# Travelling arc-welding robot for trailer chassis

**Who and why**
- Trailer builders weld long chassis in stations on both sides of an aisle. One robot should serve both sides while the other station is loaded.
- Product: a six-axis arc-welding robot that travels on a floor track, with its wire feeder and torch.

**Work**
- Payload 12 kg at the tool flange, centre of gravity up to 80 mm ahead of it and 50 mm off its axis
- Wrist centre reaches 2.2 m from the track's centreline, 0.8 m above the floor, on either side
- Working travel at least 9 m, at 1.2 m/s
- Torch returns to a point within ±0.5 mm anywhere on the track

**Site**
- Track no longer than 15 m and no wider than 850 mm, feet included
- No delivered section longer than 4 m
- Total at most 3.3 t, on the existing concrete floor
- Cranes load the stations: nothing fixed overhead
- Welding spatter and grinding dust

**Interfaces**
- Tool flange ISO 9409-1-40-4-M6
- 400 V three-phase, 3.4 kW average draw
- Water-cooled welding at 500 A, 60% duty; wire 0.8 to 1.6 mm
- Control cabinet, welding source and wire drum stand beside the track and are supplied separately

**Safety**
- ISO 10218-1; axes must hold when power fails

**Business**
- 100 a year
- Works cost at most €75,000, without cabinet and welding source

## Design

## Reaching both sides of the aisle

With the shoulder 1,524 mm above the floor, the wrist must drop 724 mm to work at 0.8 m. I start from a 900 mm lower arm and a 938 mm forearm set 150 mm above the elbow. Stretched, that is 1,850 mm from shoulder to wrist, and 1,702 mm of it is horizontal at that height. The shoulder stands 150 mm ahead of axis 1.

| Choice | Options at the brief's limits | Decision |
|---|---|---|
| Reach | Arm on the track's centreline: 1,852 mm, short of 2,200. A longer arm needs 2,174 mm of links and about 1,340 N m at the shoulder, above its rated 1,250 | 640 mm boom: 2,492 mm |
| Second side | Fixed boom: only 1,212 mm on the far side | Boom swivels ±100° |
| Bed | Three 3.2 m modules give 7.3 m of travel | Four give 10.5 m |
| Cable chain | A 220 mm trough beside the bed makes it 970 mm wide | Trough between the beams: 750 mm |
| Bed beams | Solid bars add about 1.5 t | Box section, 90 × 140 × 12 |
| Guidance | Ball rails need finely machined seats and good seals against spatter | Flat guideways and track rollers, which suit the cost aim |

An overhead gantry is out because of the cranes.

## What hangs on the boom

I estimate 60 kg for the lower arm, 30 for the elbow, 15 for feeder and bracket and 20 for forearm and wrist. Stretched level, the shoulder holds 9.81 × (60×0.4 + 30×0.95 + 15×0.55 + 20×1.5 + 12×2.13) = 1,140 N m.

Adding boom, base and swing frame, the swivel's bearing sees 9.81 × (300×0.3 + 70×0.64 + 110×0.7 + 137×0.79) + 1,140 = 4,280 N m. The reducer's own bearings take 8,820. The worst of its nine M16 output screws gains 4 × 4,280 / (9 × 0.19) = 10 kN.

About 1,100 kg travels. With the boom square to the track, one rail carries 5.4 + 4.28/0.448 = 15 kN and the other lifts with 4 kN. Each roller block therefore has a roller above, below and beside the guideway. The front top roller takes about 15 × 600/800 = 11 kN, against 29 kN rated.

## Eight driven axes

Motor figures are rated torque times ratio, before losses.

| Axis | Needed | Motor gives | Reducer rating |
|---|---|---|---|
| Track | 1,650 N for 1.5 m/s² | 2,390 N | 6,530 N |
| Swivel | 1,140 N m for 2 rad/s² on 570 kg m² | 1,820 | 1,960 |
| 1 | 720 N m for 4 rad/s² on 180 kg m² | 1,190 | 980 |
| 2 | hold 1,140 N m | 1,480 | 1,600 |
| 3 | hold 230 N m | 400 | 412 |
| 4 | hold 39 N m | 74 | 198 |
| 5 | hold 39 N m | 88 | 44 |
| 6 | hold 6 N m | 30 | 33 |

Axis 2 has the tightest motor: losses of about 15% leave 1,250 N m. Its brake holds 16 × 156 = 2,500 N m. All motors have spring-applied brakes, so a parked robot needs no holding current, which helps the 3.4 kW average.

Axes 1 to 3 and the swivel use cycloidal reducers, whose main bearings also carry the joints. Axes 5 and 6 use strain wave units that fit the slim wrist. Hollow units let the harness cross axes 1, 3 and 5 on their centrelines.

## Getting wire, current and water to the torch

An energy chain, 190 × 56 mm, climbs onto the carriage. The arm's and the torch's leads rise through the hollow swivel into a post on the boom. A sprung rod carries the hose arch to the feeder behind the elbow.

From there a 20 mm torch hose runs through axis 4, whose shaft has a 66 mm bore, leaves the forearm's side and enters the hand on axis 6. A hose over the elbow could catch on the chassis. An insulated rotary coupling in the torch mount lets axis 6 turn without winding the hose. Motor 6 lies beside the axis, so the current does not pass through its iron.

## Making 100 a year

| Pieces | Material | Process and what it asks |
|---|---|---|
| Bed, carriage plate, pedestal, boom, post | S235 | Sawn or laser-cut, bent or rolled, welded; beam tops ground and reducer and robot seats milled after welding |
| Roller blocks | S235 | Milled from bright bar |
| Base, swing frame, lower arm | ductile iron | Sand cast, then milled |
| Elbow and wrist housings, forearm, hand, gear cases | aluminium A356 | Sand cast, then milled |
| Spur gears | 16MnCr5 | Hobbed, case-hardened, bores ground |
| Lay shaft, roll shaft, tool flange | C45 | Turned; the shafts' seats ground |
| Cable tube of axis 5, hand cap, wrist cover | aluminium 6061-T6 | Turned |
| Flat covers and retainers | S235 | Laser-cut |
| Elbow motor cover | ABS | Injection-moulded, 3.2 mm wall |

Most cored castings use printed cores, which need no core boxes. The lower arm is simple enough for a split pattern and one core. Iron is cheap and stiff near the base. Beyond the elbow it costs torque: an iron forearm adds about 7 kg at 1.4 m, or 100 N m, nearly all of axis 2's margin.

Motors, reducers, bearings, guideways, racks, shock absorbers, feeder and torch are bought.

## Stopping 1,100 kg

Limit cams end the working travel 350 mm before the shock absorbers. At 1.6 m/s, the track drive's speed limit, and full thrust, an impact brings ½ × 1,100 × 1.6² + 5,700 × 0.075 = 1,840 J. The two absorbers at each end take 2,260 J. Mechanical stops limit the swivel and axes 1 to 5; axis 1 uses a sliding peg, because its ±180° leaves no room for a fixed one.

## Building and servicing it

1. Weld the modules and grind them, then level and splice them. Align the guideways, then ream and dowel them through the beams. Lay the rack against the right-hand one.
2. Fit carriage and rollers. Lower and side rollers sit on eccentrics and are set without play; slots set the pinion's mesh.
3. Add pedestal, boom and post, then base with swing frame, lower arm, elbow, forearm and wrist.
4. Pull in the harness, fit hoses and torch, close the covers.

The swivel motor comes out through the pedestal's rear door. A lubricator feeds the felt wipers and a felt pinion that oils the drive pinion, and so the rack.

## Check against the brief

One change named below is not yet in the model: the safety-rated position limit.

- Payload 12 kg: met for static holding on axis 5, which uses 39 of 44 N m. Not yet shown on axis 2: its 1,140 of 1,250 N m rests on estimated masses, so the arm's parts must be weighed. At full acceleration to be tested.
- Reach 2.2 m on both sides: met, 2.49 m.
- Travel 9 m: met, 10.5 m between cams.
- Speed 1.2 m/s: met, at 2,880 rpm; the motor's rated speed is about 3,020.
- Repeatability ±0.5 mm: to be tested.
- Length 15 m: met, 13.1 m over the shock absorbers.
- Width 850 mm: met, 750 mm over the feet.
- Sections under 4 m: met, 3.35 m for an end module with absorbers. In one piece the chain's glide bars would be 4.7 m, 0.7 m too long, so they come in two lengths of under 2.4 m. The end bracket holds the first; a strap holds the second, on spare threads in the next module's trough. Tongues keep the joint in line, and a 5 mm gap lets the plastic swell.
- Mass 3.3 t: likely but not shown. My estimate of about 3 t leaves only 9%, so all pieces have to be added up from the model and the first robot weighed.
- Existing concrete floor: open. The bed stands on 32 anchored feet; the buyer must state the slab's thickness and strength, and the anchors have to be sized for them.
- Nothing overhead: met.
- Tool flange, 400 V, 500 A and wire range: met by the flange's pattern and the ratings of the bought units, with a contact tip to suit the wire. The 60% duty is to be tested.
- Average draw 3.4 kW: to be tested on a real welding cycle.
- Spatter and dust: to be tested. The windows of lower arm and forearm stay open.
- Holding without power: to be tested.
- ISO 10218-1: missed, for want of a position limit; the rest of it is to be tested. The arm can reach post, boom and track, so the controller must bar those poses. Its torch also reaches people loading the other station, about 1.9 m past the centreline at shoulder height even with the boom turned away (150 + 1,850 + 510 for hand and torch − 640 mm): before release, a safety-rated position limit must be added that keeps the whole arm and its torch on the welding side meanwhile. Whether one resolver per motor is enough for that has to be worked out with the cabinet's supplier.
- €75,000: not costed; bought units, castings and weldments have to be priced before release. Flat guideways, welded steel and printed cores serve it; the ABS cover's mould is a doubtful expense at this volume, to be compared with a thermoformed cover.

What these choices leave open:
- The harness twists over short lengths at axes 3 and 5, and the torch hose bends tightly at the ends of axis 5. Both are wearing parts. Their twist and bend radius must be worked out against the makers' limits, and their life tested; if the hose can't follow, axis 5 needs a smaller range.
- Reducers 1 and 3 must be bought in the stated ratings; lighter units of the same diameter will not do. The same holds for the track rollers.
- Top joint speeds need up to 4,550 rpm from the large motors (axis 2: 175°/s × 156), so their maximum speed must be specified.
- The chain's 125 mm radius is only 6.6 times its thickest cable, which must be rated for that.

design.py (build123d, millimetres) builds the pieces and their assembly, and ends with product, the parts list, where each made piece names the folder of its shop programs. Its other words: bodies: what moves as one, the first standing still; joins: how the copies of a body hold; joints: a tree, each at 0 in the pose drawn; stops: copies that meet at the end of a range; couples: gears, screws, belts and cables; followers: pushed along until they touch; cables: drawn only; order: each copy with the way it comes from, and how far; show: about six seconds of the product at work; stands: false if it is held, hung or bolted down; mounted: what a wall, door or bench holds; pushed: stays until it is moved on; yearly: how many are made in a year; spec: the ratings, loads, sizes and flows of such a product; drives: what moves each axis; tools: tool points with their payload; harnesses: wires and cables with their ends, holds and runs, cut to length; tolerances: datums, sizes and fits that matter, by piece. Part 1 of 5:

FILE: design.py
"""Six-axis arc-welding robot with a hollow forearm, on a swivel boom that rides a floor track."""
import math
from collections import namedtuple
from functools import cache
from types import SimpleNamespace as Sizes

from build123d import *


# ============================================================ features
# Every link has x forward, y to its left and z up.
FRONT, BACK, LEFT, RIGHT, UP, DOWN = (1, 0, 0), (-1, 0, 0), (0, 1, 0), (0, -1, 0), (0, 0, 1), (0, 0, -1)
CENTRE = [(0, 0)]
PITCH = {3: 0.5, 4: 0.7, 5: 0.8, 6: 1, 8: 1.25, 10: 1.5, 12: 1.75, 16: 2, 20: 2.5}  # ISO 261, coarse
FINE = 1.5  # the pitch of DIN 908 plugs, of the track rollers' studs and of the shock absorbers
CLEAR = {3: 3.4, 4: 4.5, 5: 5.5, 6: 6.6, 8: 9, 10: 11, 12: 13.5, 16: 17.5}  # ISO 273, medium
HEAD = {3: 5.5, 4: 7, 5: 8.5, 6: 10, 8: 13, 10: 16, 12: 18, 16: 24}  # ISO 4762
SOCKET = {3: 2.5, 4: 3, 5: 4, 6: 5, 8: 6, 10: 8, 12: 10, 16: 14}
KEY = {10: (3, 1.2), 14: (5, 2), 19: (6, 2.5), 30: (4, 1.5), 32: (10, 3), 45: (6, 2.5), 70: (8, 3), 100: (10, 3)}  # width, height over the shaft: DIN 6885, but lower keys on the four hollow shafts
PLAY, PRESS, LIGHT_PRESS, LEAD_IN = 0.06, 0.03, 0.01, 0.5  # a light press is a bearing's: about k5 on a shaft, J7 in a casting; its retaining compound is left out
EDGE_BREAK = 0.3  # on the cut edges of large plates and sections that a hand meets
FACED_EDGE = 1  # the rim of a face that is milled is cast round, so that the cutter leaves no sharp edge

Holes = namedtuple("Holes", "plane points d depth kind pitch", defaults=[0])  # kind: plain, blind, ream, tap, tap through
Seat = namedtuple("Seat", "plane d depth fit", defaults=[False])  # a milled round recess; a fit is H7 and has a lead-in
Pocket = namedtuple("Pocket", "plane length width depth corner", defaults=[10.5])


def side(out, x=0, y=0, z=0, along=None):
    """The plane of a face that looks toward out."""
    return Plane((x, y, z), along or (LEFT if abs(out[0]) == 1 else FRONT), out)


def polar(r, angle):
    return r * math.cos(math.radians(angle)), r * math.sin(math.radians(angle))


def ring(circle, count, start=None):
    return [polar(circle / 2, (180 / count if start is None else start) + 360 * k / count) for k in range(count)]


def grid(xs, ys):
    return [(x, y) for x in xs for y in ys]


def corners(length, width):
    return grid((-length / 2, length / 2), (-width / 2, width / 2))


def row(length, step):
    """Even steps, centred on a length."""
    return [step * (k + 0.5) - length / 2 for k in range(round(length / step))]


def tapped(plane, points, size, depth, through=False, pitch=0):
    return Holes(plane, points, size, depth, "tap through" if through else "tap", pitch or PITCH[size])


def passing(plane, points, size, depth):
    return Holes(plane, points, CLEAR[size], depth, "plain")


def over(threads, grip):
    """Clearance holes in the piece that is screwed to these threads."""
    return passing(threads.plane.offset(grip), threads.points, threads.d, grip)


def spots(plane, points, d, depth):
    return [Seat(plane.shift_origin(plane.from_local_coords(p)), d, depth) for p in points]


def reamed(plane, points, d, depth):
    return Holes(plane, points, d, depth, "ream")


# ============================================================ skeleton and pose
BOOM_TOP, BOOM = 1080, 640
SHOULDER_X, SHOULDER_Z, LOWER_ARM, ELBOW_RISE, FOREARM, HAND = 150, 445, 900, 150, 938, 200
POSE = {"swivel": -60, "axis 1": 20, "axis 2": 42, "axis 3": 8, "axis 4": 0, "axis 5": 32, "axis 6": 0}
RANGE = {"swivel": (-100, 100), "axis 1": (-180, 180), "axis 2": (-95, 155), "axis 3": (-180, 75), "axis 4": (-175, 175), "axis 5": (-120, 120), "axis 6": (-400, 400)}  # in many of these poses the arm would meet boom, post or track: the controller bars them

# ============================================================ bought drives, insides
# Motors and gearheads stand on z = 0 with their shaft down; reducers stand on z = 0 with their output up.
LARGE = Sizes(name="Large motor", label="AC servo motor 3 kW, 9.5 N m, 400 V, with resolver and 24 V brake 16 N m", kg=14, side=125, length=285, flange=14, pilot=110, spigot=4, circle=145, screw=8, shaft=19, reach=55, key=22)
MEDIUM = Sizes(name="Elbow motor", label="AC servo motor 1.1 kW, 3.2 N m, 400 V, with resolver and 24 V brake 4.5 N m", kg=4.2, side=80, length=160, flange=10, pilot=60, spigot=3, circle=90, screw=5, shaft=14, reach=35, key=15)
SMALL = Sizes(name="Wrist motor", label="AC servo motor 400 W, 1.1 N m, 400 V, with resolver and 24 V brake 1.3 N m", kg=1.6, side=55, length=140, flange=8, pilot=45, spigot=4.5, circle=63, screw=4, shaft=10, reach=20, key=12)
CARTRIDGE = Sizes(name="Axis 6 motor", label="cartridge AC servo motor 250 W, 0.5 N m, 400 V, with its own bearings, resolver, 24 V brake 0.8 N m and leads", kg=0.9, side=52, length=84, flange=6, collar=(64.5, 5), circle=66, screw=4, shaft=10, reach=11, key=8)
SWIVEL_RV = Sizes(name="Swivel reducer", label="hollow cycloidal reducer size 200, 34.86 to 1, 1960 N m, main bearings 8820 N m", kg=55, ratio=34.86, od=347, flange=30, pilot=280, spigot=35, nose=290, out=250, height=65, circle=316, count=12, screw=12, out_circle=190, out_count=9, out_screw=16, shaft=100, bore=88, mouth=118, gear=45, end=82)  # mouth: the output's bore, through which a tube backs the input while its wheel is pressed on
RV1 = Sizes(name="Axis 1 reducer", label="hollow cycloidal reducer size 100, 36.75 to 1, 980 N m, main bearings 3920 N m", kg=19.5, ratio=36.75, od=250, flange=22, pilot=200, spigot=30, nose=208, out=176, height=44, circle=230, count=14, screw=10, out_circle=136, out_count=9, out_screw=12, shaft=70, bore=60, mouth=88, gear=81, end=115)
RV2 = Sizes(name="Axis 2 reducer", label="cycloidal reducer size 160, 156 to 1, 1600 N m, main bearings 4000 N m", kg=20, ratio=156, od=244, flange=22, pilot=190, spigot=18, nose=196, out=170, height=58, circle=222, count=12, screw=12, out_circle=130, out_count=9, out_screw=12, shaft=32, bore=0, mouth=0, gear=16, end=18)
RV3 = Sizes(name="Axis 3 reducer", label="hollow cycloidal reducer size 42, 36.57 to 1, 412 N m, main bearings 1660 N m", kg=8.5, ratio=36.57, od=174, flange=16, pilot=135, spigot=20, nose=140, out=118, height=43, circle=157, count=12, screw=8, out_circle=90, out_count=8, out_screw=10, shaft=45, bore=38, mouth=63, gear=57, end=82)
WAVE5 = Sizes(name="Axis 5 reducer", label="strain wave reducer, hollow high-torque unit 20, 80 to 1, 44 N m, bore 21, with crossed roller bearing", kg=1.35, ratio=80, od=95, flange=8, pilot=74, spigot=25.5, nose=74, out=66, height=19, circle=84, count=12, screw=3, out_circle=54, out_count=8, out_screw=4, shaft=28, bore=21, mouth=32, gear=25.5, end=31.5)
WAVE6 = Sizes(**{**vars(WAVE5), "name": "Axis 6 reducer", "label": "strain wave reducer, hollow high-torque unit 20, 50 to 1, 33 N m, bore 21, with crossed roller bearing", "ratio": 50, "shaft": 30, "mouth": 46, "gear": 26.5, "end": 34.5})
TRACK_HEAD = Sizes(name="Track gearbox", label="planetary gearbox size 140, 10 to 1, 260 N m", kg=17, ratio=10, motor=LARGE, od=210, flange=15, body=165, length=110, circle=188, screw=10, pilot=110, nose=80, shaft=32, reach=125, key=25)
ROLL_HEAD = Sizes(name="Axis 4 gearhead", label="planetary gearbox size 64, 15 to 1, 44 N m", kg=1.2, ratio=15, motor=SMALL, od=94, flange=5, body=73.9, length=72, circle=85, screw=4, pilot=40, nose=3, shaft=14, reach=22, key=16)
BEARING1, BEARING3, IDLER_BEARING, SEAL1, SEAL3, SEAL4 = (70, 90, 10), (45, 58, 7), (17, 47, 22.2), (55, 72, 8), (34, 47, 7), (120, 140, 12)  # bore, outside, width
SWIVEL_BEARING, SWIVEL_SEAL = (100, 125, 13), (85, 110, 12)
ORing, SQUEEZED = namedtuple("ORing", "bore cord z face"), 0.8  # face: 0 round a spigot, else the way that its face looks
O_RINGS = {LARGE.name: [ORing(107.6, 1.5, -2.2, 0)], MEDIUM.name: [ORing(66, 1.5, 0, -1)], RV2.name: [ORing(186, 2.5, -6, 0)],
           RV1.name: [ORing(196, 2.5, -6, 0), ORing(100, 2.5, RV1.height, 1)], RV3.name: [ORing(131, 2.5, -6, 0), ORing(70, 2.5, RV3.height, 1)],
           SWIVEL_RV.name: [ORing(276, 2.5, -30, 0), ORing(130, 2.5, SWIVEL_RV.height, 1)]}

# ============================================================ made gears
Gear = namedtuple("Gear", "module teeth width bore keyed thinned", defaults=[True, 0.06])  # thinned: modules taken off each tooth
MOTOR_PINION, SWIVEL_WHEEL = Gear(2, 20, 20, LARGE.shaft), Gear(2, 110, 20, SWIVEL_RV.shaft)
IDLER_SPACER, IDLER_SEAT, IDLER_LIP = (17.3, 25, 2), 20.2, 42  # the idler hangs on its bearing by a lip at the end of its seat
IDLER, WHEEL1 = Gear(2, 46, 22, IDLER_BEARING[1], False), Gear(2, 68, 20, RV1.shaft)
PINION3, WHEEL3 = Gear(1, 29, 15, MEDIUM.shaft), Gear(1, 100, 15, RV3.shaft)
PINION4, WHEEL4 = Gear(1.5, 24, 16, ROLL_HEAD.shaft, True, 0.01), Gear(1.5, 108, 16, 86, False, 0.01)  # an output stage: its mesh is set to 0.03 of play, 1.3 minutes at the forearm
WRIST_GEAR = Gear(1.5, 24, 12, SMALL.shaft)
PINION6, WHEEL6 = Gear(1, 40, 8, CARTRIDGE.shaft), Gear(1, 48, 8, WAVE6.shaft)


def gear_bore(gear):
    """Keyed pinions have a light fit, and slide onto their shafts when warmed to 120 C; wheels are pressed on, but for the one that screws hold."""
    return gear.bore - (0 if gear is WHEEL4 else LIGHT_PRESS if gear is IDLER or gear.bore < WAVE6.shaft else PRESS)


def centres(a, b):
    return a.module * (a.teeth + b.teeth) / 2


Clamp = namedtuple("Clamp", "bore screw")  # a split block clamp, after DIN 3015
FLOOR_CLAMP, HOSE_CLAMP, POST_CLAMP, TRUNK_CLAMP, ARM_CLAMP, LINE_CLAMP = Clamp(33, 6), Clamp(63, 8), Clamp(27, 5), Clamp(14, 5), Clamp(12, 5), Clamp(6, 3)


def clamp_points(clamp):
    return ring(clamp.bore + 3 * clamp.screw, 2, 0)


def clamp_height(clamp):
    return clamp.bore + 2 * clamp.screw


# ============================================================ track bed: x across, y along the track
BED, MODULE = 12800, 3200
MODULES = row(BED, MODULE)
STATION, FOOT_X, FOOT_PLATE = 800, 335, (80, 150, 20)
BEAM_W, BEAM_H, BEAM_WALL, BEAM_X, BEAM_TOP = 90, 140, 12, 165, 205
TUBE_CORNER, BEAM_SKIM = 6, 0.5  # the tops of a welded module are ground level
BEAM_Z = BEAM_TOP + BEAM_SKIM - BEAM_H / 2
BEAM_FACE = side(UP, z=BEAM_TOP - BEAM_Z)
CROSS_T, TROUGH_W, TROUGH_H, TROUGH_WALL, TROUGH_Z = 25, 220, 100, 6, 85
CROSS_HALF = [(BEAM_X - BEAM_W / 2 - 0.5, TROUGH_Z), (BEAM_X - BEAM_W / 2 - 0.5, BEAM_Z - BEAM_H / 2), (BEAM_X + BEAM_W / 2, BEAM_Z - BEAM_H / 2), (BEAM_X + BEAM_W / 2, 142), (255, 142, 15), (312, 95, 6), (368, 95, 8), (368, 50, 8), (280, 50, 10), (260, 25, 10)]
FOOT_THREADS = tapped(side(UP, z=95), ring(2 * FOOT_X, 2, 0), 16, 45, True)
RAIL_L, RAIL_W, RAIL_H, RAIL_X, RAIL_SCREW_X, RAIL_STEP = 2560, 60, 25, 205, 189, 320  # guideways and racks bridge the modules' joints
RAIL_END = 40  # a screw this near each end of a guideway keeps the joint flush as a lower roller pulls up on it
RAIL_SCREWS = tapped(Plane.XY, grid([RAIL_SCREW_X - RAIL_X], [*row(RAIL_L, RAIL_STEP), *[s * (RAIL_L / 2 - RAIL_END) for s in (-1, 1)]]), 10, BEAM_WALL)
RAIL_END_YS = [y + s * (RAIL_STEP - RAIL_END) for y in row(MODULE, 2 * RAIL_STEP) for s in (-1, 1)]  # wherever a guideway may end, so that all beams are alike
RACK_L, RACKS, RACK_PITCH, RACK_X, RACK_SCREW_X, RACK_STEP = 2000, 6, 12.5, 140, 160, 200
RACK_BACK = RAIL_X - RAIL_W / 2  # it lies against the doweled guideway
TRACK_PINION = Gear(RACK_PITCH / math.pi, 20, 23, TRACK_HEAD.shaft)
RAIL_THREADS = tapped(BEAM_FACE, grid([RAIL_SCREW_X - BEAM_X], sorted(row(MODULE, RAIL_STEP) + RAIL_END_YS)), RAIL_SCREWS.d, BEAM_WALL, True)
RACK_THREADS = tapped(BEAM_FACE, grid([RACK_SCREW_X - BEAM_X], row(MODULE, RACK_STEP)), 8, BEAM_WALL, True)
RAIL_DOWELS = reamed(BEAM_FACE, grid([RAIL_SCREW_X - BEAM_X], row(MODULE, 2 * RAIL_STEP)), 10, BEAM_WALL + 1)  # drilled and reamed through guideway and beam together, once the guideway is aligned
SPLICE, SPLICE_AT = (320, 64, 12), (45, 125)
SPLICE_THREADS = tapped(side(FRONT, BEAM_W / 2, z=-22), [(s * (MODULE / 2 - a), 0) for s in (-1, 1) for a in SPLICE_AT], 12, BEAM_WALL, True)
END_T, END_BUFFER = 25, Sizes(d=45, body=172, ahead=22, stroke=75, reach=110, nut=(58, 9))
END_HALF = [(220, 30, 10), (220, 140, 30), (340, 255, 20), (340, 350, 30), (TROUGH_W / 2, 350, 10), (TROUGH_W / 2, TROUGH_Z - 10, 10)]  # open for the chain's bend in an overrun
END_HOLES = Holes(side(RIGHT, z=302), ring(586, 2, 0), END_BUFFER.d + 1, END_T, "plain")
RUN_OUT, CAM, CAM_X = 350, (46, 500, 25), -149  # the working travel ends at a cam, this far before the buffers
CAM_THREADS = tapped(side(UP), ring(RACK_STEP, 2, 90), RACK_THREADS.d, BEAM_WALL)  # two of the left beam's spare rack threads
CHAIN_W, CHAIN_H, CHAIN_WALL, CHAIN_LINK, CHAIN_R = 190, 56, 6, 56, 125
CHAIN_BEND, CHAIN_FIXED, CHAIN_END, CHAIN_TAB, GLIDE_L, LANES = -3400, -700, -230, 40, 2350, (-45, 45)
GLIDE_TONGUE, GLIDE_GAP = (4, 20), 5  # the glide bars come in two lengths: tongues keep them in line, and the gap lets them swell
TROUGH_FLOOR = side(UP, CHAIN_FIXED - MODULES[1], 0, TROUGH_WALL, along=RIGHT)


def chain_threads(end, depth, through=False):
    """For an end bracket of the chain, and for the two strain reliefs behind it."""
    return [tapped(end.shift_origin(end.from_local_coords(at)), points, 6, depth, through)
            for at, points in (((0, CHAIN_TAB / 2), ring(150, 2, 0)), *[((x, CHAIN_TAB + 25), clamp_points(FLOOR_CLAMP)) for x in LANES])]


TROUGH_THREADS = chain_threads(TROUGH_FLOOR, TROUGH_WALL, True)
LUG_T, LOCK_WASHER = 1, (5.3, 10, 0.6)  # under an earth screw
BED_EARTH = tapped(TROUGH_FLOOR, [(16, 250)], 5, TROUGH_WALL, True)

# ============================================================ carriage
DECK_Z, DECK_T, DECK_W, DECK_FRONT, DECK_REAR = 315, 25, 644, -330, 1050
TRAVEL = [END_BUFFER.reach - BED / 2 - DECK_FRONT, BED / 2 - END_BUFFER.reach - DECK_REAR]
BLOCK_X, BLOCK_W, BLOCK_L, BLOCK_H, BLOCK_YS = 238, 80, 180, 140, (-240, 560)
ROLLER = Sizes(d=52, width=24, stud=20, length=41, thread=17, collar=24, collar_length=18, throw=1, wall=26, nut=(30, 10))  # NUKR 52, and NUKRE 52 with its eccentric collar; nut ISO 8675
RAIL_MID, LOAD_ROLLER_Y, SIDE_ROLLER_Y = BEAM_TOP + RAIL_H / 2, -40, 52
BLOCK_THREADS = tapped(side(UP, 304, z=DECK_Z - DECK_T), grid([0], row(228, 76)), 12, 24)
TOP_BORE, LOW_BORE = (Seat(side(BACK, BLOCK_X, LOAD_ROLLER_Y, RAIL_MID + s * (RAIL_H + ROLLER.d) / 2), d, ROLLER.wall, True) for s, d in ((1, ROLLER.stud), (-1, ROLLER.collar)))
SIDE_BORE = Seat(side(DOWN, RAIL_X + (RAIL_W + ROLLER.d) / 2, SIDE_ROLLER_Y, BEAM_TOP + RAIL_H + 1, along=LEFT), ROLLER.collar, ROLLER.wall, True)
NUT_ROOMS = [*[Seat(side(FRONT, BLOCK_X + BLOCK_W, LOAD_ROLLER_Y, bore.plane.origin.Z), 46, BLOCK_W - ROLLER.wall) for bore in (TOP_BORE, LOW_BORE)],
             Seat(side(UP, SIDE_BORE.plane.origin.X, SIDE_ROLLER_Y, DECK_Z - DECK_T), 50, DECK_Z - DECK_T - SIDE_BORE.plane.origin.Z - ROLLER.wall)]
SIDE_SEAT = SIDE_BORE._replace(plane=NUT_ROOMS[2].plane.offset(-NUT_ROOMS[2].depth))  # the same bore, from above
ROLLER_POCKET = Seat(side(DOWN, SIDE_BORE.plane.origin.X, SIDE_ROLLER_Y, DECK_Z - DECK_T - BLOCK_H), 60, 81)
WIPER = Sizes(jaw=23, back=35, height=60, thick=16, felt=(8, 8), squeeze=0.5)  # measured from the guideway's flank
WIPER_THREADS = [tapped(side(out, RAIL_X + RAIL_W / 2, s * BLOCK_L / 2, RAIL_MID), grid([22], (-21, 21)), 5, 11) for out, s in ((RIGHT, -1), (LEFT, 1))]
RISER, RISER_WALL, RISER_X, RISER_FRONT, RISER_REAR, CAP_T = 100, 12, 243, -260, 480, 6
RISER_MID, RISER_L = (RISER_FRONT + RISER_REAR) / 2, RISER_REAR - RISER_FRONT - 2 * CAP_T
RISER_THREADS = tapped(side(UP, z=RISER / 2), grid([0], (-290, -100, 100, 290)), 12, RISER_WALL, True)
DRIVE = side(UP, RACK_X - TRACK_PINION.module * TRACK_PINION.teeth / 2, 775, DECK_Z)
DRIVE_PLATE = (230, 320, 15)
FELT_PINION = TRACK_PINION._replace(bore=12.1, keyed=False)  # it oils the pinion, and that the rack
FELT_THREAD = tapped(side(DOWN, DRIVE.origin.X - centres(TRACK_PINION, FELT_PINION), DRIVE.origin.Y, DECK_Z - DECK_T, along=RIGHT), CENTRE, 10, 16)
DRIVE_THREADS = tapped(DRIVE, corners(170, 270), 12, DECK_T, True)
DRIVE_SEAT = Seat(DRIVE.offset(DRIVE_PLATE[2]), TRACK_HEAD.pilot, DRIVE_PLATE[2], True)
GEARBOX_THREADS = tapped(DRIVE.offset(DRIVE_PLATE[2]), ring(TRACK_HEAD.circle, 4), TRACK_HEAD.screw, DRIVE_PLATE[2], True)
HOOD_W, HOOD_H, HOOD_T, HOOD_BEND, HOOD_LIP, HOOD_FRONT, HOOD_REAR = 520, 450, 2, 2.5, 32, 560, 1040
HOOD_HOLE = 7.5
HOOD_THREADS = tapped(side(UP, 0, (HOOD_FRONT + HOOD_REAR) / 2, DECK_Z), corners(HOOD_W + 36, 400), 6, 12)
CHAIN_THREADS = chain_threads(side(UP, 0, CHAIN_END, DECK_Z), 14)
OILER_D, OILER_H, OIL_OUTLETS, OIL_OUTLET_Z = 84, 190, grid(row(80, 16), [-36]), 48
OILER_THREAD = tapped(side(UP, -143, -306, DECK_Z), CENTRE, 12, DECK_T, True)
BLOCK_HOLES = passing(side(UP, z=DECK_Z), [(s * BLOCK_THREADS.plane.origin.X, y + v) for s in (-1, 1) for y in BLOCK_YS for _, v in BLOCK_THREADS.points], BLOCK_THREADS.d, DECK_T)
LINE_THREADS = [tapped(side(RIGHT, x, DECK_FRONT, 302, along=UP), clamp_points(LINE_CLAMP), LINE_CLAMP.screw, 10) for x in (-30, 170)]
UNDER_THREADS = [tapped(side(DOWN, -110, y, DECK_Z - DECK_T), clamp_points(ARM_CLAMP), ARM_CLAMP.screw, 10) for y in (-170, 170, 510)]
SWITCH = Sizes(d=18, length=95, gap=4, nut=(24, 4))  # inductive, M18 x 1 to IEC 60947-5-2
TRACK_SWITCH = tapped(side(UP, -138, 860, DECK_Z), CENTRE, SWITCH.d, DECK_T, True, 1)
DECK_EARTH = tapped(side(UP, 0, -120, DECK_Z), CENTRE, 5, 9)
DECK_HOLES = [BLOCK_HOLES, DECK_EARTH, DRIVE_THREADS, HOOD_THREADS, *CHAIN_THREADS, OILER_THREAD, *LINE_THREADS, *UNDER_THREADS, FELT_THREAD, TRACK_SWITCH]

# ============================================================ pedestal
SOLE_Z, SOLE_T, SOLE_W = DECK_Z + RISER, 20, 586
COLUMN_W, COLUMN_FRONT, COLUMN_REAR, COLUMN_WALL, CROWN_Z, CROWN_T = 400, -240, 460, 10, 835, 25
SKIM = 1  # milled off a seat after welding
COLUMN_Z0, COLUMN_Z1 = SOLE_Z + SOLE_T, CROWN_Z + SKIM - CROWN_T
GUSSET, GUSSET_T, GUSSET_YS = [(0, 0), (88, 0), (88, 12), (8, COLUMN_Z1 - COLUMN_Z0), (0, COLUMN_Z1 - COLUMN_Z0)], 15, (-228, 448)
DOOR, DOOR_PLANE = (350, 250, 3), side(RIGHT, 0, COLUMN_FRONT, 570)
REAR_DOOR, REAR_DOOR_PLANE = (350, 350, 3), side(LEFT, 0, COLUMN_REAR, 616)  # the swivel motor comes out here
DOOR_THREADS, REAR_DOOR_THREADS = (tapped(plane, corners(door[0] - 22, door[1] - 22), 6, COLUMN_WALL, True) for door, plane in ((DOOR, DOOR_PLANE), (REAR_DOOR, REAR_DOOR_PLANE)))
BUNG_HOLES = Holes(side(RIGHT, 0, COLUMN_FRONT, 785), ring(306, 2, 0), 22, COLUMN_WALL, "plain")
RATING_PLATE, RATING_PLANE = (140, 45, 1), side(RIGHT, 0, COLUMN_FRONT - DOOR[2], 478)
DOOR_BUNG_HOLES = Holes(DOOR_PLANE.offset(DOOR[2]), grid((-140, 140), [65]), 22, DOOR[2], "plain")
CROWN = side(UP, z=CROWN_Z)
CROWN_FACE, CROWN_SEAT = Seat(CROWN.offset(SKIM), SWIVEL_RV.od + 3, SKIM), Seat(CROWN, SWIVEL_RV.pilot, CROWN_T - SKIM, True)
CROWN_THREADS = tapped(CROWN, ring(SWIVEL_RV.circle, SWIVEL_RV.count), SWIVEL_RV.screw, CROWN_T - SKIM, True)
STOP_PIN_D, STOP_PIN_L, STOP_SHANK, STOP_SHANK_L, SWIVEL_SLEEVE = 30, 92, 28, 39, (29, 50, 80)
SWIVEL_STOP_SEATS = [Seat(side(UP, x, 362.5, CROWN_Z + SKIM), STOP_SHANK, CROWN_T, True) for x in (-165, 165)]  # the boom's skirt meets these pins' sleeves 3 degrees past its range
SWIVEL_SWITCH = tapped(side(DOWN, -160, 286, COLUMN_Z1), CENTRE, SWITCH.d, CROWN_T, True, 1)  # the skirt's edge comes over it with the boom square to the track: the swivel's home
# The swivel's gear case hangs under the crown, centred on the reducer's spigot
SWIVEL_GEAR_Z, SWIVEL_MOTOR_Y = CROWN_Z - SWIVEL_RV.gear - SWIVEL_WHEEL.width, centres(MOTOR_PINION, SWIVEL_WHEEL)
CASE_D, CASE_FLANGE, CASE_WALL, CASE_FLOOR_Z = 340, 20, 10, SWIVEL_GEAR_Z - 4
CASE_ROOM = [(0, 0, 118), (0, SWIVEL_MOTOR_Y, 28)]
CASE_TOP, CASE_FACE = side(UP, z=COLUMN_Z1), side(DOWN, z=CROWN_Z - SWIVEL_RV.gear - LARGE.reach + 1)
SWIVEL_MOTOR_PLANE = side(DOWN, 0, SWIVEL_MOTOR_Y, CASE_FACE.origin.Z, along=RIGHT)
CASE_THREADS = tapped(side(DOWN, z=COLUMN_Z1), ring(SWIVEL_RV.circle, 6, 0), 8, 17)
SWIVEL_MOTOR_THREADS = tapped(SWIVEL_MOTOR_PLANE, ring(LARGE.circle, 4), LARGE.screw, 14)
CASE_PLUGS = tapped(CASE_FACE, grid((-86, 86), [40]), 12, CASE_FLOOR_Z - CASE_FACE.origin.Z, True, FINE)  # grease in and out
CASE_SEATS = [Seat(CASE_TOP, SWIVEL_RV.pilot, 13, True), Seat(side(UP, z=CASE_FLOOR_Z), SWIVEL_BEARING[1] - PRESS, SWIVEL_BEARING[2], True),
              Seat(CASE_FACE, SWIVEL_SEAL[1], CASE_FLOOR_Z - SWIVEL_BEARING[2] - CASE_FACE.origin.Z, True), Seat(SWIVEL_MOTOR_PLANE, LARGE.pilot, LARGE.spigot + 1, True)]
CASE_HOLES = [over(CASE_THREADS, CASE_FLANGE), SWIVEL_MOTOR_THREADS, CASE_PLUGS]

# ============================================================ boom and hose post: origin on the swivel axis, in the top face
BOOM_R, BOOM_T, SKIRT_R, SKIRT_T, BELLY_T = 295, 25, 290, 8, 8
ROOT_DEEP, TIP_DEEP, TAPER_FROM, TAPER_TO, BELLY_Z, RIB_X, RIB_T, WELD_GAP = 230, 160, 300, BOOM - 2, -150, 420, 15, 0.2
HUB_OD, HUB_WALL, HUB_RING_OD, HUB_RING_T, HUB_SPIGOT = 280, 15, 296, 35, 3
HUB_Z = CROWN_Z + SWIVEL_RV.height - BOOM_TOP - HUB_SPIGOT
FOOT_BOLTS = [(232, 0), (-140, 215), (-140, -215)]
FOOT_DOWELS = [(x, y - math.copysign(21, y)) for x, y in FOOT_BOLTS[1:]]
FOOT_PADS, BOOM_DOWELS = spots(side(UP, BOOM), FOOT_BOLTS, 70, SKIM), reamed(side(UP, BOOM, z=-SKIM), FOOT_DOWELS, 12, 18)
FOOT_BOLT_THREADS = tapped(BOOM_DOWELS.plane, FOOT_BOLTS, 16, BOOM_T - SKIM, True)
POST_W, POST_H, POST_T, POST_BEND, POST_BACK, POST_FRONT, POST_SHOULDER, POST_NECK, POST_FOOT_T = 260, 705, 5, 6.5, -138, 42, 530, -42, 10
POST_THREADS = tapped(side(UP, -35), corners(150, 310), 10, BOOM_T, True)
GUARD = Sizes(width=232, height=156, length=76, lip=26)  # over the base's plugs
GUARD_THREADS = tapped(side(UP, 295), ring(GUARD.width + 30, 2, 90), 6, 12)
POST_WEB_X, POST_WEB_T = -clamp_height(HOSE_CLAMP) / 2, 10
HOSE_CLAMP_THREADS = [tapped(side(FRONT, POST_WEB_X, z=z), clamp_points(HOSE_CLAMP), HOSE_CLAMP.screw, POST_WEB_T, True) for z in (250, 735)]
POST_CLAMP_THREADS = [tapped(side(FRONT, POST_WEB_X, y, z), clamp_points(POST_CLAMP), POST_CLAMP.screw, POST_WEB_T, True) for y, z in ((85, 400), (-85, 660))]
FORK_THREADS = tapped(side(FRONT, POST_WEB_X, z=70), clamp_points(FLOOR_CLAMP), FLOOR_CLAMP.screw, POST_WEB_T, True)
WHIP = [(500, 26), (3200, 4), (2400, 13), (500, 17), (155, 108)]  # the arcs (radius, angle) of the hose: along the spring, along the rod, and free
WHIP_WAY, WHIP_RINGS, WHIP_D, WHIP_INSET, WHIP_EYE, CONDUIT_AT, CLIP_MOUTH = -42, (2, 4), 14, 54, 70, (54, -36), 26
WHIP_SPRING = (22, 42)  # 20 close coils of 10 wire: 44 N m a radian, 930 MPa when folded by 120 degrees
STAND_X, STAND_Y, STAND_W, STAND_H, STAND_FOOT, CLEANER = 176, -255, 182, 445, 68, (82, 244, 60)
STAND_THREADS = tapped(side(UP, STAND_X, STAND_Y + 48), ring(130, 2, 0), 10, BOOM_T, True)
CLEANER_PLANE = side(LEFT, STAND_X + (STAND_W - CLEANER[0]) / 2, STAND_Y + POST_T, STAND_H - CLEANER[1] / 2, along=BACK)
STAND_CLAMP_THREADS = tapped(side(RIGHT, 240, STAND_Y, 170), clamp_points(TRUNK_CLAMP), TRUNK_CLAMP.screw, POST_T, True)
CLEANER_THREADS = tapped(side(DOWN), corners(50, 200), 6, 14)

# ============================================================ base: origin on axis 1, in the foot's face
BASE_TOP, BASE_WALL, BASE_FLOOR, BASE_DECK, FOOT_H, FOOT_SEAT, FOOT_RELIEF = 124, 20, 16, 98, 28, 26, 5
FOAM, FOAM_SQUEEZED, FLOOR_HOLE, FLOOR_GASKET = 3, 2, 200, (206, 240, 6)  # closed-cell gaskets
BASE_PLAN = [(0, 0, 152), (-72, 150, 44), (-72, -150, 44)]
BAY_X, BAY_W, BAY_H = -295, 224, 172
BASE_FACE = side(DOWN, z=BASE_DECK + 2)
PANEL, PANEL_PLANE = (208, 156, 4), side(BACK, BAY_X, 0, BAY_H / 2)
PANEL_THREADS = tapped(PANEL_PLANE, corners(192, 140), 5, 10)
HATCH, HATCH_PLANE = (104, 118, 3), side(RIGHT, -240, -BAY_W / 2 - 4, 68)
HATCH_THREADS = tapped(HATCH_PLANE, corners(90, 104), 5, 10)
LID, LID_PLANE = (50, 180, 3), side(UP, -266, 0, BAY_H + 2)
LID_THREADS = tapped(LID_PLANE, ring(160, 2, 90), 5, 9)
PANEL_OPENING, HATCH_OPENING, LID_OPENING = (168, 128, 10), (75, 91, 5), (26, 130, 10)
POWER_SOCKET, SIGNAL_SOCKET = (-28, -18), (56, -18)  # on the connector plate
SOCKET_THREADS = tapped(side(UP, *POWER_SOCKET, PANEL[2]), corners(103, 32), 4, PANEL[2], True)  # heavy-duty housing, size 16 B
BRAKE_BOARD, BRAKE_BOARD_AT, BRAKE_BOARD_HOLES, BUTTONS = (140, 34), (0, 43), [(-64, 0), (0, 10), (64, 0)], row(108, 18)
BUTTON_COVER, BUTTON_THREADS = (168, 28, 3), tapped(side(UP, *BRAKE_BOARD_AT, PANEL[2]), ring(152, 2, 0), 5, PANEL[2], True)
SMB, SMB_HOLES, BOARD_T, STANDOFF = (70, 86), corners(60, 76), 1.6, 6
SIGNAL_THREADS = tapped(side(UP, *SIGNAL_SOCKET, PANEL[2]), corners(25, 25), 3, PANEL[2], True)
BRAKE_BOARD_THREADS = tapped(side(DOWN, *BRAKE_BOARD_AT, along=BACK), BRAKE_BOARD_HOLES, 3, PANEL[2], True)
SMB_THREADS = tapped(side(DOWN), SMB_HOLES, 3, HATCH[2], True)
BASE_EARTH = tapped(side(BACK, BAY_X + 10, 71, 73), CENTRE, 5, 12, True)  # in a lug behind the connector plate
STOP_PIN_XY = (185, -40)
STOP_PLANE = side(UP, z=BASE_TOP, along=(-STOP_PIN_XY[0], -STOP_PIN_XY[1], 0))  # the stop pin pushes a slider to the end of its slot, at 183 degrees either way
SLIDER_X, SLIDER_W, SLIDER_T, SLIDER_STROKE, SHOULDER_D, PEG_L, PEG_SLEEVE = 148, 34, 15, 39, 12, 32, (15.5, 28, 17)
SLIDER_THREADS, PEG_HOLE = tapped(STOP_PLANE, grid([SLIDER_X], (-30, 30)), 10, 24, True), Holes(side(UP, 183, 0, SLIDER_T), CENTRE, 16, SLIDER_T, "ream")
DRAIN_WAY, DRAIN_Z, SUMP_D = -40, 110, 74  # the oil of axis 1 comes down round the cable tube into a sump, and out at the side
DRAIN_PLUG = tapped(side((*polar(1, DRAIN_WAY), 0), *polar(132, DRAIN_WAY), DRAIN_Z, along=UP), CENTRE, 12, 14, pitch=FINE)
DRAIN_WAYS = [Holes(DRAIN_PLUG.plane, CENTRE, 10, 97, "blind"), Holes(side(UP, *polar(SUMP_D / 2 - 3.5, DRAIN_WAY), BASE_TOP - 5), CENTRE, 6, 7, "blind")]
BASE_SEATS = [Seat(side(UP, z=BASE_TOP), RV1.out, 3, True), Seat(side(UP, z=BASE_TOP - 3), SUMP_D, 2), Seat(side(UP, z=BASE_TOP - 5), RV1.bore - 4, 22, True), Seat(BASE_FACE.offset(2), 162, 2)]
BASE_DOWELS = reamed(side(DOWN), FOOT_DOWELS, BOOM_DOWELS.d, 13)
BASE_HOLES = [passing(side(UP, z=FOOT_SEAT), FOOT_BOLTS, 16, FOOT_SEAT), passing(side(UP, z=BASE_TOP - 3), ring(RV1.out_circle, RV1.out_count), RV1.out_screw, 21), PANEL_THREADS, HATCH_THREADS, LID_THREADS, SLIDER_THREADS, BASE_EARTH,
              BASE_DOWELS, DRAIN_PLUG, *DRAIN_WAYS]

# ============================================================ swing frame: origin as the base's
FRAME_R, FRAME_Z, FRAME_TOP, DRUM_Y0, DRUM_Y1, CUP_R = 130, BASE_TOP - 3 + RV1.height, 294, -114, -15, 113
GEAR1_Z = FRAME_Z + RV1.gear
MOTOR1_WAY = 192
IDLER_XY = polar(centres(WHEEL1, IDLER), MOTOR1_WAY)
MOTOR1_XY = polar(centres(WHEEL1, IDLER) + centres(IDLER, MOTOR_PINION), MOTOR1_WAY)
RV1_PLANE, MOTOR1_PLANE = side(DOWN, z=FRAME_Z), side(UP, *MOTOR1_XY, 300, along=RIGHT)
RV2_PLANE, MOTOR2_PLANE = side(RIGHT, SHOULDER_X, DRUM_Y0 + 2, SHOULDER_Z), side(LEFT, SHOULDER_X, -72, SHOULDER_Z)
NECK = [(205, 40, 122, -70, 20, 24), (250, 30, 214, -104, 14, 26), (300, 26, 246, -108, 4, 24), (370, 26, 268, -110, -12, 20), (445, 28, 274, -110, -19, 18)]  # z, x0, x1, y0, y1, corner
NECK_ROOM = [(108, 230, 8), (158, 232, 8), (158, 290, 8), (218, 290, 10), (240, 352, 6), (190, 320, 40), (110, 320, 40), (44, 364, 6), (44, 288, 8), (108, 288, 20)]
EYE = [(60, 450), (90, 556), (0, 556, 22), (-14, 500, 30), (26, 440)]
LUG_FRONT, LUG_TOP = 98, 323  # the lower arm meets a buffer 2 degrees past each end of axis 2, and the lug itself before the harness clamp
LUG = [(-80, 256, 6), (LUG_FRONT, 256, 6), (LUG_FRONT, LUG_TOP, 16), (-15, LUG_TOP, 6), (-30, 296, 6), (-80, 296, 3)]  # carries the axis 2 buffers
STOP_PIN_SEAT = Seat(side(DOWN, *STOP_PIN_XY, 234), STOP_SHANK, STOP_SHANK_L + 1, True)
BUFFER = (40, 20, 8)
BUFFER2_THREADS = [tapped(side(FRONT, LUG_FRONT, -160, 284), CENTRE, 8, 18), tapped(side(UP, 30, -160, LUG_TOP), CENTRE, 8, 18)]
TRUNK_CLAMP_THREADS = tapped(side(BACK, clamp_height(TRUNK_CLAMP) / 2, 0, 345), clamp_points(TRUNK_CLAMP), TRUNK_CLAMP.screw, 12.5)
LUG_CLAMP_THREADS = tapped(side(BACK, LUG[0][0], -160, 277, along=UP), clamp_points(ARM_CLAMP), ARM_CLAMP.screw, 12)
HUB_SPOTS = [side((*polar(1, a), 0), *polar(FRAME_R - 4, a), z, along=UP) for a, z in ((83, 238), (72, 203), (103, 212))]
FILL_PLUG = tapped(side(UP, *polar(66, 115), FRAME_TOP - 1), CENTRE, 12, FRAME_TOP - 1 - GEAR1_Z - 24, True, FINE)  # axis 1 is filled here until its gears stand in oil
FRAME_PLUGS = [FILL_PLUG, *[tapped(p, CENTRE, 12, 32, True, FINE) for p in HUB_SPOTS[:2]], tapped(MOTOR2_PLANE, [(0, -80), (80, 0), (0, 80)], 12, 22, True, FINE)]  # to fill, check and drain
FRAME_SEATS = [Seat(RV1_PLANE, RV1.pilot, RV1.spigot + 2, True), Seat(side(DOWN, z=GEAR1_Z + 24), BEARING1[1] - LIGHT_PRESS, BEARING1[2], True),
               Seat(side(DOWN, z=FRAME_TOP - 14), SEAL1[1], 15, True), Seat(MOTOR1_PLANE, LARGE.pilot, LARGE.spigot + 1, True),
               Seat(RV2_PLANE.offset(2), RV2.od + 4, 2), Seat(RV2_PLANE, RV2.pilot, RV2.spigot + 1, True),
               Seat(MOTOR2_PLANE.offset(3), 190, 3), Seat(MOTOR2_PLANE, LARGE.pilot, 22, True),
               Seat(STOP_PIN_SEAT.plane.offset(2.2), 34, 2.2), STOP_PIN_SEAT, Seat(FILL_PLUG.plane.offset(1), 22, 1)]
RV1_THREADS = tapped(RV1_PLANE, ring(RV1.circle, RV1.count), RV1.screw, 22)
RV2_THREADS = tapped(RV2_PLANE, ring(RV2.circle, RV2.count), RV2.screw, 21)
MOTOR1_THREADS = tapped(MOTOR1_PLANE, ring(LARGE.circle, 4), LARGE.screw, 14)
MOTOR2_THREADS = tapped(MOTOR2_PLANE, ring(LARGE.circle, 4), LARGE.screw, 13)
IDLER_HEAD, IDLER_FLOOR, IDLER_PIN_Z = 20, GEAR1_Z - 4, GEAR1_Z - 13  # the idler's pin stands in roof and floor of the gear room
IDLER_BORES = [reamed(side(UP, *IDLER_XY, MOTOR1_PLANE.origin.Z), CENTRE, d, depth) for d, depth in ((IDLER_HEAD, 32), (IDLER_BEARING[0], 68))]
FRAME_HOLES = [RV1_THREADS, RV2_THREADS, MOTOR1_THREADS, MOTOR2_THREADS, *BUFFER2_THREADS, TRUNK_CLAMP_THREADS, LUG_CLAMP_THREADS, *FRAME_PLUGS,
               tapped(HUB_SPOTS[2], CENTRE, 12, 12), *IDLER_BORES]

# ============================================================ lower arm: origin on axis 2
ARM_IN, ARM_OUT, ARM_BOSS, ARM_WALL, ARM_DRAFT = -135, -241, -250, 11, 2
ARM_MID = (ARM_IN + ARM_OUT) / 2
ARM_HUBS, ARM_WIDTHS, ARM_BLEND = (110, 90), (182, 120), 260
WINDOW, WINDOW_ZS = (50, 80), (453, 611)
ARM_COVER_T, FEED_RIB = 3, 18
SHOULDER_FACE, ELBOW_FACE = side(RIGHT, y=-190), side(RIGHT, 0, -156, LOWER_ARM)
SHOULDER_COVER, ELBOW_COVER = Sizes(d=186, opening=158, z=0), Sizes(d=148, opening=120, z=LOWER_ARM)
ARM_COVER_THREADS = [tapped(side(RIGHT, 0, ARM_BOSS, c.z), ring((c.d + c.opening) / 2, 6), 5, 10) for c in (SHOULDER_COVER, ELBOW_COVER)]
DAMPER, DAMPER_THREADS = (56, 30, 18), tapped(side(FRONT, 85, ARM_MID, 300, along=UP), ring(32, 2, 0), 5, 8.5)
STOP3_R, STOP3_LUG, ELBOW_DAMPER = 120, (36, 40, 27), (44, 30, 36)  # the lug meets a damper (outside, sleeve, height) 2 degrees past each end of axis 3
ARM_SEATS = [Seat(side(LEFT, y=-149), RV2.nose + 6, 18), Seat(side(LEFT, y=-167), RV2.out, 3, True), Seat(SHOULDER_FACE.offset(2), 152, 2),
             Seat(side(LEFT, 0, ARM_IN, LOWER_ARM), RV3.out, 3, True), Seat(side(LEFT, 0, ARM_IN - 3, LOWER_ARM), RV3.bore - 3, 21, True), Seat(ELBOW_FACE.offset(2), 112, 2)]
ARM_HOLES = [passing(side(LEFT, y=-170), ring(RV2.out_circle, RV2.out_count), RV2.out_screw, 20), passing(side(LEFT, 0, ARM_IN - 3, LOWER_ARM), ring(RV3.out_circle, RV3.out_count), RV3.out_screw, 18),
             *ARM_COVER_THREADS, DAMPER_THREADS]

# ============================================================ elbow housing: origin on axis 3
HOUSE_Y, HOUSE_BACK, HOUSE_FRONT = 95, -85, 185
HOUSE = [(HOUSE_BACK + 2, 236, 22), (HOUSE_BACK + 2, 20, 60), (-48, -66, 30), (118, -66, 30), (HOUSE_FRONT - 8, 20, 30), (HOUSE_FRONT - 8, 236, 22)]
HOUSE_ROOM = [(-72, 224, 14), (-72, 22, 50), (-40, -57, 20), (110, -57, 10), (110, 70, 14), (92, 90, 14), (92, 224, 14)]
HOUSE_POCKET = [(103, -54, 5), (116, -54, 8), (165, 22, 20), (165, 84, 8), (50, 84, 4), (103, 35, 10)]
SIDE_RIM = [(-62, 182, 14), (-66, -30, 14), (-40, -66, 14), (120, -66, 14), (120, 60, 30), (100, 182, 14)]
SIDE_OPENING = [(-48, 160, 22), (-50, -20, 22), (-28, -56, 14), (108, -56, 10), (108, 50, 22), (86, 160, 22)]
SIDE_COVER_H, SIDE_COVER_WALL, SIDE_COVER_EDGE, SIDE_COVER_BLEND = 72, 3.2, 7, 11.5
SIDE_PLANE = side(LEFT, y=HOUSE_Y)
SIDE_THREADS = tapped(SIDE_PLANE, [(-52, -172), (91, -172), (-57, 30), (112, -56)], 5, 12)
BUSH_PLANE, BUSH_HOLE, BUSH_EYE_T = side(LEFT, y=64), 26, 8  # the eye that holds the harness on axis 3
RV3_PLANE = side(RIGHT, y=-HOUSE_Y)
MOTOR3_WAY = -10
MOTOR3_XZ = polar(centres(PINION3, WHEEL3), MOTOR3_WAY)
MOTOR3_PLANE = side(LEFT, MOTOR3_XZ[0], -3, MOTOR3_XZ[1])
NOSE, NOSE_R, LOBE_R, NOSE_END = side(FRONT, HOUSE_FRONT, 0, ELBOW_RISE), 102, 63, 232
MOTOR4_WAY = -60
MOTOR4_YZ = polar(centres(PINION4, WHEEL4), MOTOR4_WAY)
ROLL_HEAD_PLANE = NOSE.shift_origin(NOSE.from_local_coords(MOTOR4_YZ))
ROLL_BEARING, ROLL_HUB_X, ROLL_BORE, ROLL_FLANGE, ROLL_CIRCLE, GEAR4_X = (80, 110, 16), 95, 66, 120, 104, 196
ROLL_FRONT = HOUSE_FRONT + 0.3  # the front bearing stands proud, so that the retainer clamps both outer rings
NOSE_THREADS = tapped(NOSE, [polar(94, a) for a in (0, 55, 125, 180, 235)] + [(MOTOR4_YZ[0] + u, MOTOR4_YZ[1] + v) for u, v in (polar(55, -20), polar(55, -125))], 5, 12)
RETAINER, RETAINER_THREADS = (102, 144, 4), tapped(NOSE, [polar(64, MOTOR4_WAY + a) for a in (60, 140, 220, 300)], 5, 10)
REAR, REAR_PLANE = (140, 170, 3), side(BACK, HOUSE_BACK, 0, 135)
REAR_THREADS = tapped(REAR_PLANE, corners(124, 154), 5, 8.5)
BRACKET_POINTS = [(135, 212), (-52, 208)]
BRACKET_THREADS = [tapped(side(out, y=s * HOUSE_Y), [(x, -s * z) for x, z in BRACKET_POINTS], 8, 14) for out, s in ((LEFT, 1), (RIGHT, -1))]
STOP3_THREADS = tapped(RV3_PLANE, [polar(STOP3_R, a) for a in (6.5, 68.5)], 12, 28, True)
HOUSE_PLUGS = [tapped(side(DOWN, 0, -60, -91), CENTRE, 12, 36, True, FINE)]
RV3_THREADS = tapped(RV3_PLANE, ring(RV3.circle, RV3.count), RV3.screw, 17)
MOTOR3_THREADS = tapped(MOTOR3_PLANE, ring(MEDIUM.circle, 4), MEDIUM.screw, 11.5)
ROLL_HEAD_THREADS = tapped(ROLL_HEAD_PLANE, ring(ROLL_HEAD.circle, 4, MOTOR4_WAY + 45), ROLL_HEAD.screw, 10)
MESH_SCREW = tapped(side((0, *polar(1, MOTOR4_WAY)), *ROLL_HEAD_PLANE.offset(-8).origin).offset(LOBE_R), CENTRE, 6, LOBE_R - ROLL_HEAD.body / 2, True)  # it pushes the gearhead, which floats 0.25, into mesh
STOP4_R, STOP4_FIN = 95, 6  # a fin on the forearm meets a pin in the gear cover at 176 degrees either way
STOP4_HOLE = reamed(NOSE.offset(NOSE_END - HOUSE_FRONT), [(0, -STOP4_R)], 8, 12)
HOUSE_SEATS = [Seat(RV3_PLANE, RV3.pilot, RV3.spigot + 2, True), Seat(RV3_PLANE.offset(-22), 112, 53), Seat(RV3_PLANE.offset(-75), BEARING3[1] - LIGHT_PRESS, BEARING3[2], True), Seat(RV3_PLANE.offset(-82), SEAL3[1], 13, True),
               Pocket(MOTOR3_PLANE.offset(2), 84, 84, 2), Seat(MOTOR3_PLANE, MEDIUM.pilot, 39, True),
               Seat(NOSE, ROLL_BEARING[1] - PRESS, HOUSE_FRONT - ROLL_HUB_X, True), Seat(ROLL_HEAD_PLANE, ROLL_HEAD.body + 0.5, 20), Seat(HOUSE_PLUGS[0].plane.offset(2), 22, 2)]
HOUSE_HOLES = [RV3_THREADS, STOP3_THREADS, MOTOR3_THREADS, ROLL_HEAD_THREADS, RETAINER_THREADS, NOSE_THREADS, SIDE_THREADS, REAR_THREADS, *BRACKET_THREADS, *HOUSE_PLUGS, MESH_SCREW]
NOSE_COVER_SEATS = [Seat(NOSE.offset(NOSE_END - HOUSE_FRONT), *SEAL4[1:], True), Seat(NOSE.offset(NOSE_END - HOUSE_FRONT - 12), 126, 5), *spots(NOSE.offset(NOSE_END - HOUSE_FRONT), NOSE_THREADS.points, 10, 17)]

NOSE_COVER_HOLES = [over(NOSE_THREADS, 30), STOP4_HOLE]

# ============================================================ wire feeder and its bracket, in the elbow's frame
BRACKET_T, FEEDER_Z, HOSE_Z, GROMMET_HOLE, TORCH_HOSE_D = 5, 68, 174, 44, 20
SHELF_FRONT, SHELF_BACK, TONGUE_BEND = -250, -415, 10
BRACKET = [(155, 196, 12), (155, 236, 14), (113, 260, 20), (-75, 251, 60), (-148, 222, 60), (-216, 177, 20), (-216, 113, 30), (-264, 80, 30), (-420, 92, 8), (-420, 56, 8), (-96, 56, 8), (-88, 188, 12)]
FEEDER_FRONT, FEEDER_BACK, FEEDER_W, FEEDER_WAIST, FEEDER_TOP, FEEDER_NOSE = -236, -440, 180, 152, 254, -150
CATCH_XS, CATCH_L = (FEEDER_FRONT - 26, FEEDER_BACK + 36), 26
FEEDER_INLETS = [(0, 205), (55, 185), (55, 225), (-45, 185), (12, 235)]  # wire, current, gas, control, water
FEEDER_THREADS = tapped(side(DOWN, -335, 0, FEEDER_Z), corners(110, 100), 8, 18)
FEED_FLOOR = FEEDER_TOP - 60
FEED_THREADS = tapped(side(UP, -335, 0, FEEDER_WAIST), corners(120, 70), 5, 12)
TONGUE_X, TONGUE_Y, TONGUE_W, TONGUE_L, TONGUE_DIP, FEEDER_SHELF_T = -500, 36, 112, 66, 45, 8
TONGUE = side((*polar(1, 90 + TONGUE_DIP)[:1], 0, polar(1, 90 + TONGUE_DIP)[1]), TONGUE_X, TONGUE_Y, FEEDER_Z, along=LEFT)
FEEDER_CLAMP_THREADS = tapped(TONGUE.shift_origin(TONGUE.from_local_coords((0, 46))), clamp_points(HOSE_CLAMP), HOSE_CLAMP.screw, FEEDER_SHELF_T, True)

# ============================================================ forearm: origin on axis 4, above axis 3
FORE_ROOT, FORE_END, FORE_WALL, WRIST_JOINT, WRIST_PLATE_T = 236, 811, 6, (104, 139, 19), 2
FORE = [(FORE_ROOT, -80, 80, -80, 80, 70), (318, -77, 82, -74, 78, 52), (400, -70, 86, -70, 72, 38), (483, -58, 92, -67, 68, 32), (565, -26, 100, -64, 66, 28), (648, 14, 110, -60, 64, 24), (730, 27, 120, -57, 62, 22), (FORE_END, 28, 127, -56, 60, 22)]  # x, y0, y1, z0, z1, corner
FORE_FIELDS = [Sizes(plane=side((-0.1, 1, 0), 712, 107, -9, along=(1, 0.1, 0)), length=132, width=58, height=15, edge=3),
               Sizes(plane=side((-0.04, 1, 0), 335, 79, 1, along=(1, 0.04, 0)), length=130, width=56, height=7, edge=2)]  # two raised fields on the left side
ROLL_THREADS = tapped(side(BACK, FORE_ROOT), ring(ROLL_CIRCLE, 10), 6, 15)
WRIST_THREADS = tapped(side(FRONT, FORE_END, 79), corners(66, 124), 8, 17)
FORE_DOWELS = reamed(WRIST_THREADS.plane, grid([-10], (-61, 61)), 6, 11)
FORE_SEATS = [Seat(side(BACK, FORE_ROOT), 76, 6, True)]
FORE_MOUNTS = [tapped(side(UP, 425, 45, 73), CENTRE, 6, 6), tapped(side(UP, 635, 62, 69), CENTRE, 6, 6)]
FORE_HOLES = [ROLL_THREADS, WRIST_THREADS, FORE_DOWELS, *FORE_MOUNTS]

# ============================================================ wrist and hand: origin in the wrist's centre
WRIST_R, WRIST_IN, WRIST_OUT, WRIST_BACK, WRIST_FLANGE, WRIST_GRIP = 55, 36, 123, FORE_END + WRIST_PLATE_T - FOREARM, 28, 23
WAVE5_PLANE, WRIST_FACE = side(RIGHT, y=49), side(LEFT, y=WRIST_OUT)
MOTOR5_PLANE = side(BACK, WRIST_BACK, 66, along=RIGHT)
LAY_PLANE = side(BACK, WRIST_BACK, 66 + centres(WRIST_GEAR, WRIST_GEAR))  # the short parallel shaft
LAY_BEARING, LAY_BEARING_XS, BEVEL = (12, 24, 6), (-101, -50), Gear(1.5, 24, 7, SMALL.shaft)
LAY_ROOM, LAY_RETAINER = LAY_BEARING_XS[0] - WRIST_BACK, (20.5, 41, 2)  # the retainer takes the bevel gear's thrust
LAY_THREADS = tapped(LAY_PLANE.offset(-LAY_ROOM), ring(33, 2, 90), 3, 8)
LEAD_WAY, LEAD_GROMMET = Holes(side(BACK, WRIST_BACK, 107, 31), CENTRE, 13, 112, "plain"), (4.5, 9)  # bore, hole
STOP5_HOLE, STOP5_SLEEVE = reamed(side(RIGHT, -59, WRIST_IN), CENTRE, 10, 17), (9.7, 20, 15)  # the hand's web meets this pin's sleeve at 122 degrees either way
WAVE5_THREADS = tapped(WAVE5_PLANE, ring(WAVE5.circle, WAVE5.count), WAVE5.screw, 9)
MOTOR5_THREADS = tapped(MOTOR5_PLANE, ring(SMALL.circle, 4), SMALL.screw, 10)
WRIST_COVER_THREADS = tapped(WRIST_FACE, ring(94, 4, 25), 4, 9.5)
WRIST_SEATS = [Seat(side(RIGHT, y=WRIST_IN), 98, 13), Seat(WAVE5_PLANE, WAVE5.pilot, 29, True), Seat(WRIST_FACE, 80, 45, True),
               Seat(MOTOR5_PLANE, SMALL.pilot, 20, True), Seat(LAY_PLANE, 42, LAY_ROOM), Seat(LAY_THREADS.plane, LAY_BEARING[1] - LIGHT_PRESS, 81.2 - LAY_ROOM, True)]
WRIST_HOLES = [WAVE5_THREADS, MOTOR5_THREADS, WRIST_COVER_THREADS, passing(side(BACK, WRIST_BACK, 79), WRIST_THREADS.points, 8, WRIST_GRIP),
               Holes(LAY_PLANE.offset(-81), CENTRE, 20, 12, "plain"), LEAD_WAY, LAY_THREADS, STOP5_HOLE, reamed(side(BACK, WRIST_BACK, 79), FORE_DOWELS.points, FORE_DOWELS.d, 10)]
HAND_D, HAND_BACK, HAND_END, HAND_HUB_R, HAND_HUB_Y = 106, 58, 160, 42, (17, 32)
WAVE6_PLANE = side(FRONT, HAND_END)
WAVE6_THREADS = tapped(WAVE6_PLANE, ring(WAVE6.circle, WAVE6.count), WAVE6.screw, 9)
HAND_ROOM, HAND_ROOM_X = 70, 72
MOTOR6_Y = -centres(PINION6, WHEEL6)  # motor 6 lies in a lobe beside the axis, so that the welding current passes through none of its iron
MOTOR6_THREADS = tapped(side(BACK, HAND_BACK, MOTOR6_Y), ring(CARTRIDGE.circle, 2, 90), CARTRIDGE.screw, 8.5)
UNION_THREADS = tapped(side(BACK, HAND_BACK), ring(50, 2, 90), 4, 8.5)
LEAD_HOLE = Holes(side(FRONT, HAND_ROOM_X, 23.5), CENTRE, 8, 62, "plain")  # for the leads of motor 6
HAND_SEATS = [Seat(WAVE6_PLANE, WAVE6.pilot, 27, True), Seat(WAVE6_PLANE.offset(-27), HAND_ROOM, HAND_END - 27 - HAND_ROOM_X), Seat(MOTOR6_THREADS.plane, CARTRIDGE.side, 77, True),
              Seat(side(LEFT, y=HAND_HUB_Y[1]), WAVE5.out, 2, True), Seat(side(LEFT, y=HAND_HUB_Y[1] - 2), 36, 2), Seat(side(LEFT, y=HAND_HUB_Y[1] - 4), 30, 9), *spots(side(RIGHT, y=HAND_HUB_Y[0]), ring(WAVE5.out_circle, WAVE5.out_count), 8, 4)]
HAND_HOLES = [WAVE6_THREADS, UNION_THREADS, passing(side(LEFT, y=HAND_HUB_Y[1] - 2), ring(WAVE5.out_circle, WAVE5.out_count), WAVE5.out_screw, 9),
              Holes(UNION_THREADS.plane, CENTRE, 20.5, HAND_ROOM_X - HAND_BACK, "plain"), LEAD_HOLE, MOTOR6_THREADS]
NOSE_CAP_L, TOOL_FLANGE_D = 24, 72
TOOL_PLANE = side(UP, z=HAND - HAND_END - WAVE6.height)
TOOL_THREADS = tapped(TOOL_PLANE, ring(40, 4), 6, 10)  # ISO 9409-1-40-4-M6
TOOL_PIN = Holes(TOOL_PLANE, [(20, 0)], 6, 8, "ream")
INSULATOR_D, INSULATOR_T, MOUNT_L, COUPLING_L = 90, 16, 85, 12
CONDUCTOR_D, LINER_D, ROTARY = 16, 44, (36, 10, 60, 40)  # the rotary coupling in the mount: diameter, from, to, and where the conductor ends
NECK_STRAIGHT, NECK_R, NECK_BEND = 85, 120, 22
MOUNT_THREADS = tapped(side(UP, z=INSULATOR_T), ring(78, 4, 0), 5, INSULATOR_T, True)

# ============================================================ turned profiles: (diameter, z), first the outside from the low end, then the bore back down
SLIP = 0.02  # taken off a spigot


def spigot(d):
    return d - (SLIP if d <= 100 else PLAY)


def cable_tube(seat, bore, seat_length, length):
    """Guards the harness inside a reducer's hollow input; pressed in at its low end by a thousandth"""
    return [(seat - 1, 0), (round(1.001 * seat, 2), 1), (round(1.001 * seat, 2), seat_length - 1), (seat - 1, seat_length), (seat - 1, length - 2), (seat - 2, length), (bore + 2, length), (bore, length - 1), (bore, 1), (bore + 2, 0)]


SWIVEL_TUBE, TUBE1, TUBE3 = cable_tube(SWIVEL_SEAL[0] + 1, 76, 22, BOOM_TOP + HUB_Z + HUB_RING_T - CASE_FACE.origin.Z - 2), cable_tube(RV1.bore - 4, 48, 19, 196), cable_tube(RV3.bore - 3, 28, 18, 158)
TUBE5 = [(35.85, 0), (35.85, 1.95), (14, 1.95), (14, 62.5), (13, 63), (12, 63), (11, 62.5), (11, 1.5), (14, 0)]  # its collar is shut in between hand and reducer
